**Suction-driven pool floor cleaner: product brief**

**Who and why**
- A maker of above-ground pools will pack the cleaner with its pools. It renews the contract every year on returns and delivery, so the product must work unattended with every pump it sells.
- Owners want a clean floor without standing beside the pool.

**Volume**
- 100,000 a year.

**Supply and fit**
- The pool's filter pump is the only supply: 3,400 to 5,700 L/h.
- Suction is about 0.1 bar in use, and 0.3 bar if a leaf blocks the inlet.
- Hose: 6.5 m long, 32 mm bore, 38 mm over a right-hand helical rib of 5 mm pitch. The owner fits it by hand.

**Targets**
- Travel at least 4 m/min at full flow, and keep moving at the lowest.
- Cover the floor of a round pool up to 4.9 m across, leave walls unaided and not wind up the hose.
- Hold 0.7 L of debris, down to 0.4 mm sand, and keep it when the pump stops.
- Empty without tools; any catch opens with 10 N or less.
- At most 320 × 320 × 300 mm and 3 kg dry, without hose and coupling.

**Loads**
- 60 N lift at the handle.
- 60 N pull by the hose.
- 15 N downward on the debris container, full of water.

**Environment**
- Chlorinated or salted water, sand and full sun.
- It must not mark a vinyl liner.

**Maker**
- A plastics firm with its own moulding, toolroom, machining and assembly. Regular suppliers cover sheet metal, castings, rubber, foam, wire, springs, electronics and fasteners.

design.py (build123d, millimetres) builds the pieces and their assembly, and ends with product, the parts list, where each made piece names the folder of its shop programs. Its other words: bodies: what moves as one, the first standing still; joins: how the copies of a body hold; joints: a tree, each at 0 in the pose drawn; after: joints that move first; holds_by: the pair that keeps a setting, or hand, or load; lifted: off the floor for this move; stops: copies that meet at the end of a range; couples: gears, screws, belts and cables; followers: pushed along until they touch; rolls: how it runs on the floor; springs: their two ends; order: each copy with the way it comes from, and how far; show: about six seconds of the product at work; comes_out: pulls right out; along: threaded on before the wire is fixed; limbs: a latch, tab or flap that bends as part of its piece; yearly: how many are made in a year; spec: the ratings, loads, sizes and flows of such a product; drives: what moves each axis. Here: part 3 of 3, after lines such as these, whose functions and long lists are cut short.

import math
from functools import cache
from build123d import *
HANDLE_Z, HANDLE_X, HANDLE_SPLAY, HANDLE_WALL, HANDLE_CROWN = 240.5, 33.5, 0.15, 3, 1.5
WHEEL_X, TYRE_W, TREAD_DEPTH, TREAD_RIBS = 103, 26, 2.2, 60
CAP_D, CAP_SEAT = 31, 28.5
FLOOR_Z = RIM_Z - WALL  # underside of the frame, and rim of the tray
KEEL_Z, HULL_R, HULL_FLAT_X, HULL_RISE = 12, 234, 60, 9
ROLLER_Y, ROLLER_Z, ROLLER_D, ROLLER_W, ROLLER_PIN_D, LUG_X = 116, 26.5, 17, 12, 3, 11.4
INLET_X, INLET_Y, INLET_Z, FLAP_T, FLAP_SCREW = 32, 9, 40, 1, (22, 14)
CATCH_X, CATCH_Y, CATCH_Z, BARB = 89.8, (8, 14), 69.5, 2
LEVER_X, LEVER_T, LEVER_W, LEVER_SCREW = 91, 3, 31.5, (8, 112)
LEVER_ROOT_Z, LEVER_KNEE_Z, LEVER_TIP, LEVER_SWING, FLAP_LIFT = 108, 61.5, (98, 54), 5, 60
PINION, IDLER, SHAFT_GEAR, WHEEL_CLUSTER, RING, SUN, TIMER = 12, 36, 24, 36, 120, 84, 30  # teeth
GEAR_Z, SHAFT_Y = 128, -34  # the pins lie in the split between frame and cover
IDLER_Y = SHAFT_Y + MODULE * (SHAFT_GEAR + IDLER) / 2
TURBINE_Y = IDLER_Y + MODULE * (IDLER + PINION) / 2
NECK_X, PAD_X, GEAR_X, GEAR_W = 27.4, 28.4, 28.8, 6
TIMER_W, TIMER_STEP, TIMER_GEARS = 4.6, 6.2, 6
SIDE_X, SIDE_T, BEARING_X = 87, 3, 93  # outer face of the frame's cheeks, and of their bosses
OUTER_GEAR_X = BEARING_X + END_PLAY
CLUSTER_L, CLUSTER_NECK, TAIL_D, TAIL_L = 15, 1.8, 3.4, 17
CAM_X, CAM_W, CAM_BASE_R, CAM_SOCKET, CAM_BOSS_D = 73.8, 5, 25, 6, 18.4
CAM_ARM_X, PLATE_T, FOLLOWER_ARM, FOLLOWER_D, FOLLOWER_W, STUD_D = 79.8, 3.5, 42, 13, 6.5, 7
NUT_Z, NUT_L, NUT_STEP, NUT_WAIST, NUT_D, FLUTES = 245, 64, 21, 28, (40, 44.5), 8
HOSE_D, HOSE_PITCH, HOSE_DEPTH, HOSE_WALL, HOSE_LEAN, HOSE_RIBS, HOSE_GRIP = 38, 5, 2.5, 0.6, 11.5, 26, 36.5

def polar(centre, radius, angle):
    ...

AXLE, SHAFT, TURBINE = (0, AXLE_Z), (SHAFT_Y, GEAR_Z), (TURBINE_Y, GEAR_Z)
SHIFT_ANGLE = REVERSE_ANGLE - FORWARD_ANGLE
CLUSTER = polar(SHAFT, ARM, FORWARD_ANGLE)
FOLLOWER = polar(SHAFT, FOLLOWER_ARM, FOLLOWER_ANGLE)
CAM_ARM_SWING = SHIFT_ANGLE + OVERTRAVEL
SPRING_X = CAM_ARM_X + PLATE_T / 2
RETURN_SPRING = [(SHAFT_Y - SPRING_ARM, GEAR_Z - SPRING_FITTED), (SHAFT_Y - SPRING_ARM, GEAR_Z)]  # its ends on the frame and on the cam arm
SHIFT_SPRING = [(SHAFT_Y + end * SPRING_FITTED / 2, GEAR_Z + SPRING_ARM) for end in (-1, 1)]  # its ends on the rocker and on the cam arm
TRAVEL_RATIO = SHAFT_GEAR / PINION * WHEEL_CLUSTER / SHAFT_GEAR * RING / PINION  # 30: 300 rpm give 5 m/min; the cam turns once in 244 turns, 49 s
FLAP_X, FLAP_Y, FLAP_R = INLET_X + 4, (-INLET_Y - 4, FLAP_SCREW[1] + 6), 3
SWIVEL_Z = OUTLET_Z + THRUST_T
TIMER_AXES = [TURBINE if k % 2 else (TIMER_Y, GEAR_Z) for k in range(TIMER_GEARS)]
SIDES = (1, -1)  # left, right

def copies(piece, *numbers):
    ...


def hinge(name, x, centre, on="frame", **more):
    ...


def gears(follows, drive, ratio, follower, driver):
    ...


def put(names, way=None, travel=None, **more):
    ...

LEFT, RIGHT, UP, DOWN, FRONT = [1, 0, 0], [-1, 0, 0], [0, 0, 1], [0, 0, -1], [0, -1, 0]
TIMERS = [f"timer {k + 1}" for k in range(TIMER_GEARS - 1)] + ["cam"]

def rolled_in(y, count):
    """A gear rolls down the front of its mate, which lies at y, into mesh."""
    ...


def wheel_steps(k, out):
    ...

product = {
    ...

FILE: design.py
    "joints": [
        hinge("turbine", 0, TURBINE),
        hinge("left wheel", WHEEL_X + CAP_SEAT / 2, AXLE),
        hinge("right wheel", -WHEEL_X - CAP_SEAT / 2, AXLE),
        hinge("idler", -GEAR_X - GEAR_W / 2, (IDLER_Y, GEAR_Z)),
        hinge("cross shaft", 0, SHAFT),
        hinge("right pinion", -OUTER_GEAR_X - CLUSTER_L / 2, CLUSTER),
        hinge("cam arm", CAM_ARM_X, SHAFT, range=[0, CAM_ARM_SWING]),
        hinge("follower", CAM_X + CAM_W / 2, FOLLOWER, on="cam arm"),
        hinge("steering shift", SIDE_X, SHAFT, range=[0, SHIFT_ANGLE]),
        hinge("left pinion", OUTER_GEAR_X + CLUSTER_L / 2, CLUSTER, on="steering shift"),
        *[hinge(name, GEAR_X + (k + 1) * TIMER_STEP, TIMER_AXES[k]) for k, name in enumerate(TIMERS)],
        {"name": "tray", "type": "slide", "on": "frame", "moves": "tray", "at": [0, 0, FLOOR_Z], "axis": DOWN, "range": [0, 60], "comes_out": True, "lifted": True,
         "after": {"left lever": LEVER_SWING, "right lever": LEVER_SWING}, "holds_by": ["Lever-1", "Tray-1"]},
        hinge("front roller", 0, (-ROLLER_Y, ROLLER_Z), on="tray"),
        hinge("rear roller", 0, (ROLLER_Y, ROLLER_Z), on="tray"),
        {"name": "swivel", "type": "hinge", "on": "frame", "moves": "swivel", "at": [0, 0, SWIVEL_Z], "axis": [0, 0, 1]},
    ],
    "stops": [{"joint": "steering shift", "at": at, "between": ["Rocker-1", "Frame-1"]} for at in (0, SHIFT_ANGLE)],
    "couples": [
        gears("idler", "turbine", -PINION / IDLER, "Idler-1", "Turbine half-2"),
        gears("cross shaft", "idler", -IDLER / SHAFT_GEAR, "Shaft gear-3", "Idler-1"),
        gears("left pinion", "cross shaft", -SHAFT_GEAR / WHEEL_CLUSTER, "Wheel pinion-1", "Shaft gear-1"),
        gears("right pinion", "cross shaft", -SHAFT_GEAR / WHEEL_CLUSTER, "Wheel pinion-2", "Shaft gear-2"),
        gears("right wheel", "right pinion", PINION / RING, "Wheel gear-2", "Wheel pinion-2"),
        gears("left wheel", "left pinion", PINION / RING, "Wheel gear-1", "Wheel pinion-1"),
        *[gears(name, TIMERS[k - 1] if k else "turbine", -PINION / TIMER, f"Timer gear-{k + 1}", f"Timer gear-{k}" if k else "Turbine half-1") for k, name in enumerate(TIMERS)],
    ],
    "followers": [{"joint": "cam arm", "between": ["Follower-1", "Cam-1"], "toward": -1}, {"joint": "steering shift", "between": ["Rocker-1", "Cam arm-1"], "toward": 1}],
    "limbs": [
        {"name": "flap", "of": "Flap-1", "box": [[-FLAP_X - 1, FLAP_Y[0] - 1, INLET_Z - 1], [FLAP_X + 1, INLET_Y, INLET_Z + FLAP_T + 1]], "at": [0, INLET_Y, INLET_Z + FLAP_T], "axis": RIGHT, "range": [0, FLAP_LIFT]},
        *[{"name": f"{side} lever", "of": f"Lever-{k + 1}", "box": [[CATCH_X - BARB - 1, -LEVER_W, 50], [LEVER_X + 10, LEVER_W, LEVER_ROOT_Z]], "at": [s * LEVER_X, 0, LEVER_ROOT_Z], "axis": [0, -s, 0], "range": [0, LEVER_SWING]}
          for k, (side, s) in enumerate(zip(("left", "right"), SIDES))],
    ],
    # The shift spring's 6.6 N hold the pinion in the sun with 0.22 N m; its teeth push it out with 0.1 when the tyre slips.
    "springs": [
        {"copy": "Spring-1", "from": ["frame", [SPRING_X, *RETURN_SPRING[0]]], "to": ["cam arm", [SPRING_X, *RETURN_SPRING[1]]]},
        {"copy": "Spring-2", "from": ["steering shift", [SPRING_X, *SHIFT_SPRING[0]]], "to": ["cam arm", [SPRING_X, *SHIFT_SPRING[1]]]},
    ],
    # The pool's filter pump is the only supply: no cables, boards or sensors. Its 1.58 L/s leave the 47 x 17 nozzle at 2 m/s, 33 mm from the rotor's axis:
    # 0.10 N m stalled and 0.025 at 300 rpm. At 0.95 L/s it stalls at 0.038; travel asks about 0.008.
    "drives": [{"joint": "turbine", "by": ["Turbine cover-1", "Turbine half-1"], "rated": 0.025, "peak": 0.09, "speed": 1800}],
    "rolls": {"along": FRONT, "wheels": [["left wheel", "Tyre-1"], ["right wheel", "Tyre-2"]], "driven_by": "right wheel"},
    "order": [
        put("Frame-1"),
        put("Axle-1", LEFT, 20), put("Axle-2", RIGHT, 20), put("Bush-2", RIGHT, 15),
        {"group": "turbine", "steps": [put("Turbine half-1"), put("Turbine half-2", RIGHT, 10), put(copies("Small screw", 7, 8), LEFT, 35), put(copies("Small screw", 9, 10), RIGHT, 35)]},
        {"group": "link", "steps": [put("Timer link-1"), put("Timer pin-1", RIGHT, 15)]},
        # Stacked on the cam with both pins upright; the turbine goes on last and shuts the gears in
        {"group": "rotor", "steps": [
            put("Cam-1"), put("Turbine pin-1", RIGHT, 30), put("@link", RIGHT, 125), *[put(f"Timer gear-{k}", RIGHT, 125) for k in range(TIMER_GEARS, 0, -1)], put("@turbine", RIGHT, 90)]},
        put("@rotor", UP, 70),
        {"group": "idler", "steps": [put("Idler pin-1"), put("Idler-1", LEFT, 15)]},
        put("@idler", UP, 40, turn=rolled_in(TURBINE_Y, PINION)), put("Shaft gear-3", UP, 30, turn=rolled_in(IDLER_Y, IDLER)),
        {"group": "cam arm", "steps": [put("Cam arm-1"), put("Follower-1", RIGHT, 15), put("Washer M4-3", RIGHT, 10), put("Follower screw-1", RIGHT, 15)]},
        put("@cam arm", UP, 60), put("Rocker-1", LEFT, 50), put("Bush-1", LEFT, 15),
        {"group": "shaft", "steps": [put("Cross shaft-1"), put("Shaft gear-1", LEFT, 40), put("Washer M3-1", LEFT, 10), put("Shaft screw-1", LEFT, 15), put("Spacer-1", RIGHT, 170)]},
        put("@shaft", LEFT, 205), put("Shaft gear-2", RIGHT, 40), put("Washer M3-2", RIGHT, 10), put("Shaft screw-2", RIGHT, 15),
        put("Wheel pinion-1", LEFT, 25), put("Pinion pin-1", LEFT, 40), put("Wheel pinion-2", RIGHT, 25), put("Pinion pin-2", RIGHT, 40),
        put("Spring-2", UP, 20), put("Spring-1", FRONT, 20),
        put("Turbine cover-1", UP, 60), put(copies("Screw 13", 1, 2, 3, 4, 21), UP, 20),
        put(copies("Ballast", 1, 2), UP, 80), put(copies("Ballast screw", 1, 2, 3, 4), UP, 30), put(copies("Trim float", 1, 2), UP, 30),
        put("Lever-1", LEFT, 45), put(copies("Small screw", 1, 2), LEFT, 15), put("Lever-2", RIGHT, 45), put(copies("Small screw", 3, 4), RIGHT, 15),
        *wheel_steps(1, LEFT), *wheel_steps(2, RIGHT),
        put("Thrust washer-1", UP, 15), put("Swivel-1", UP, 20), put("Retainer-1", UP, 80),
        put(["Left shell-1", "Right shell-1"], UP, 110), put(copies("Screw 13", 5, 6, 7, 8), DOWN, 20),
        {"group": "top", "steps": [put("Centre shell-1"), put("Handle-1", UP, 50), put(copies("Screw 13", 9, 10), DOWN, 60)]},
        put("@top", UP, 200), put(copies("Deck screw", 1, 2, 3), UP, 40), put(copies("Screw 13", 17, 18, 19, 20), DOWN, 60),
        # The mesh and its frame come from the mould as one
        {"group": "mesh", "steps": [put("Mesh-1"), put("Mesh frame-1", UP, 15)]},
        {"group": "tray", "steps": [
            put("Tray-1"), put(copies("Roller", 1, 2), DOWN, 25), put(copies("Roller pin", 1, 2), LEFT, 30), put("Flap-1", UP, 40), put(copies("Small screw", 5, 6), UP, 15),
            put(copies("Brush", 1, 2), DOWN, 20), put(copies("Brush holder", 1, 2), DOWN, 30), put(copies("Small screw", 11, 12, 13, 14), DOWN, 20), put("@mesh", UP, 20)]},
        put("@tray", DOWN, 80),
        put("O-ring-1", UP, 25), put("Hose nut-1", UP, 25), put("Hose-1", UP, 45), put("Float-1", [0, *polar((0, 0), 1, 90 - HOSE_LEAN)], 150),
    ],
    "show": [
        {"move": {"flap": FLAP_LIFT}, "seconds": 0.4},
        {"move": {"turbine": -180 * TRAVEL_RATIO, "swivel": 60, "front roller": 720, "follower": 80}, "seconds": 3, "steady": True},
        {"move": {"turbine": -360 * TRAVEL_RATIO, "swivel": -120, "rear roller": 720, "follower": 160}, "seconds": 3, "steady": True},
    ],
    "spec": {
        "grams": 2400,
        # Suction, not pressure
        "flows": [{"of": "water", "bar": 0.1, "in": [0, 0, KEEL_Z + 5], "out": [0, 0, NUT_Z + NUT_L], "open": {"flap": FLAP_LIFT}, "bore": 15}],
        "loads": [
            {"on": "Handle-1", "newtons": 60, "way": UP, "at": [0, 107, HANDLE_Z]}, {"on": "Tray-1", "newtons": 19, "way": DOWN, "at": [0, 0, INLET_Z]},  # lifted out full to its rim; the brief asks for 15
            {"on": "Hose-1", "newtons": 60, "way": UP, "at": [0, 0, NUT_Z + NUT_L]},  # pulled by the hose
        ],
    },
}
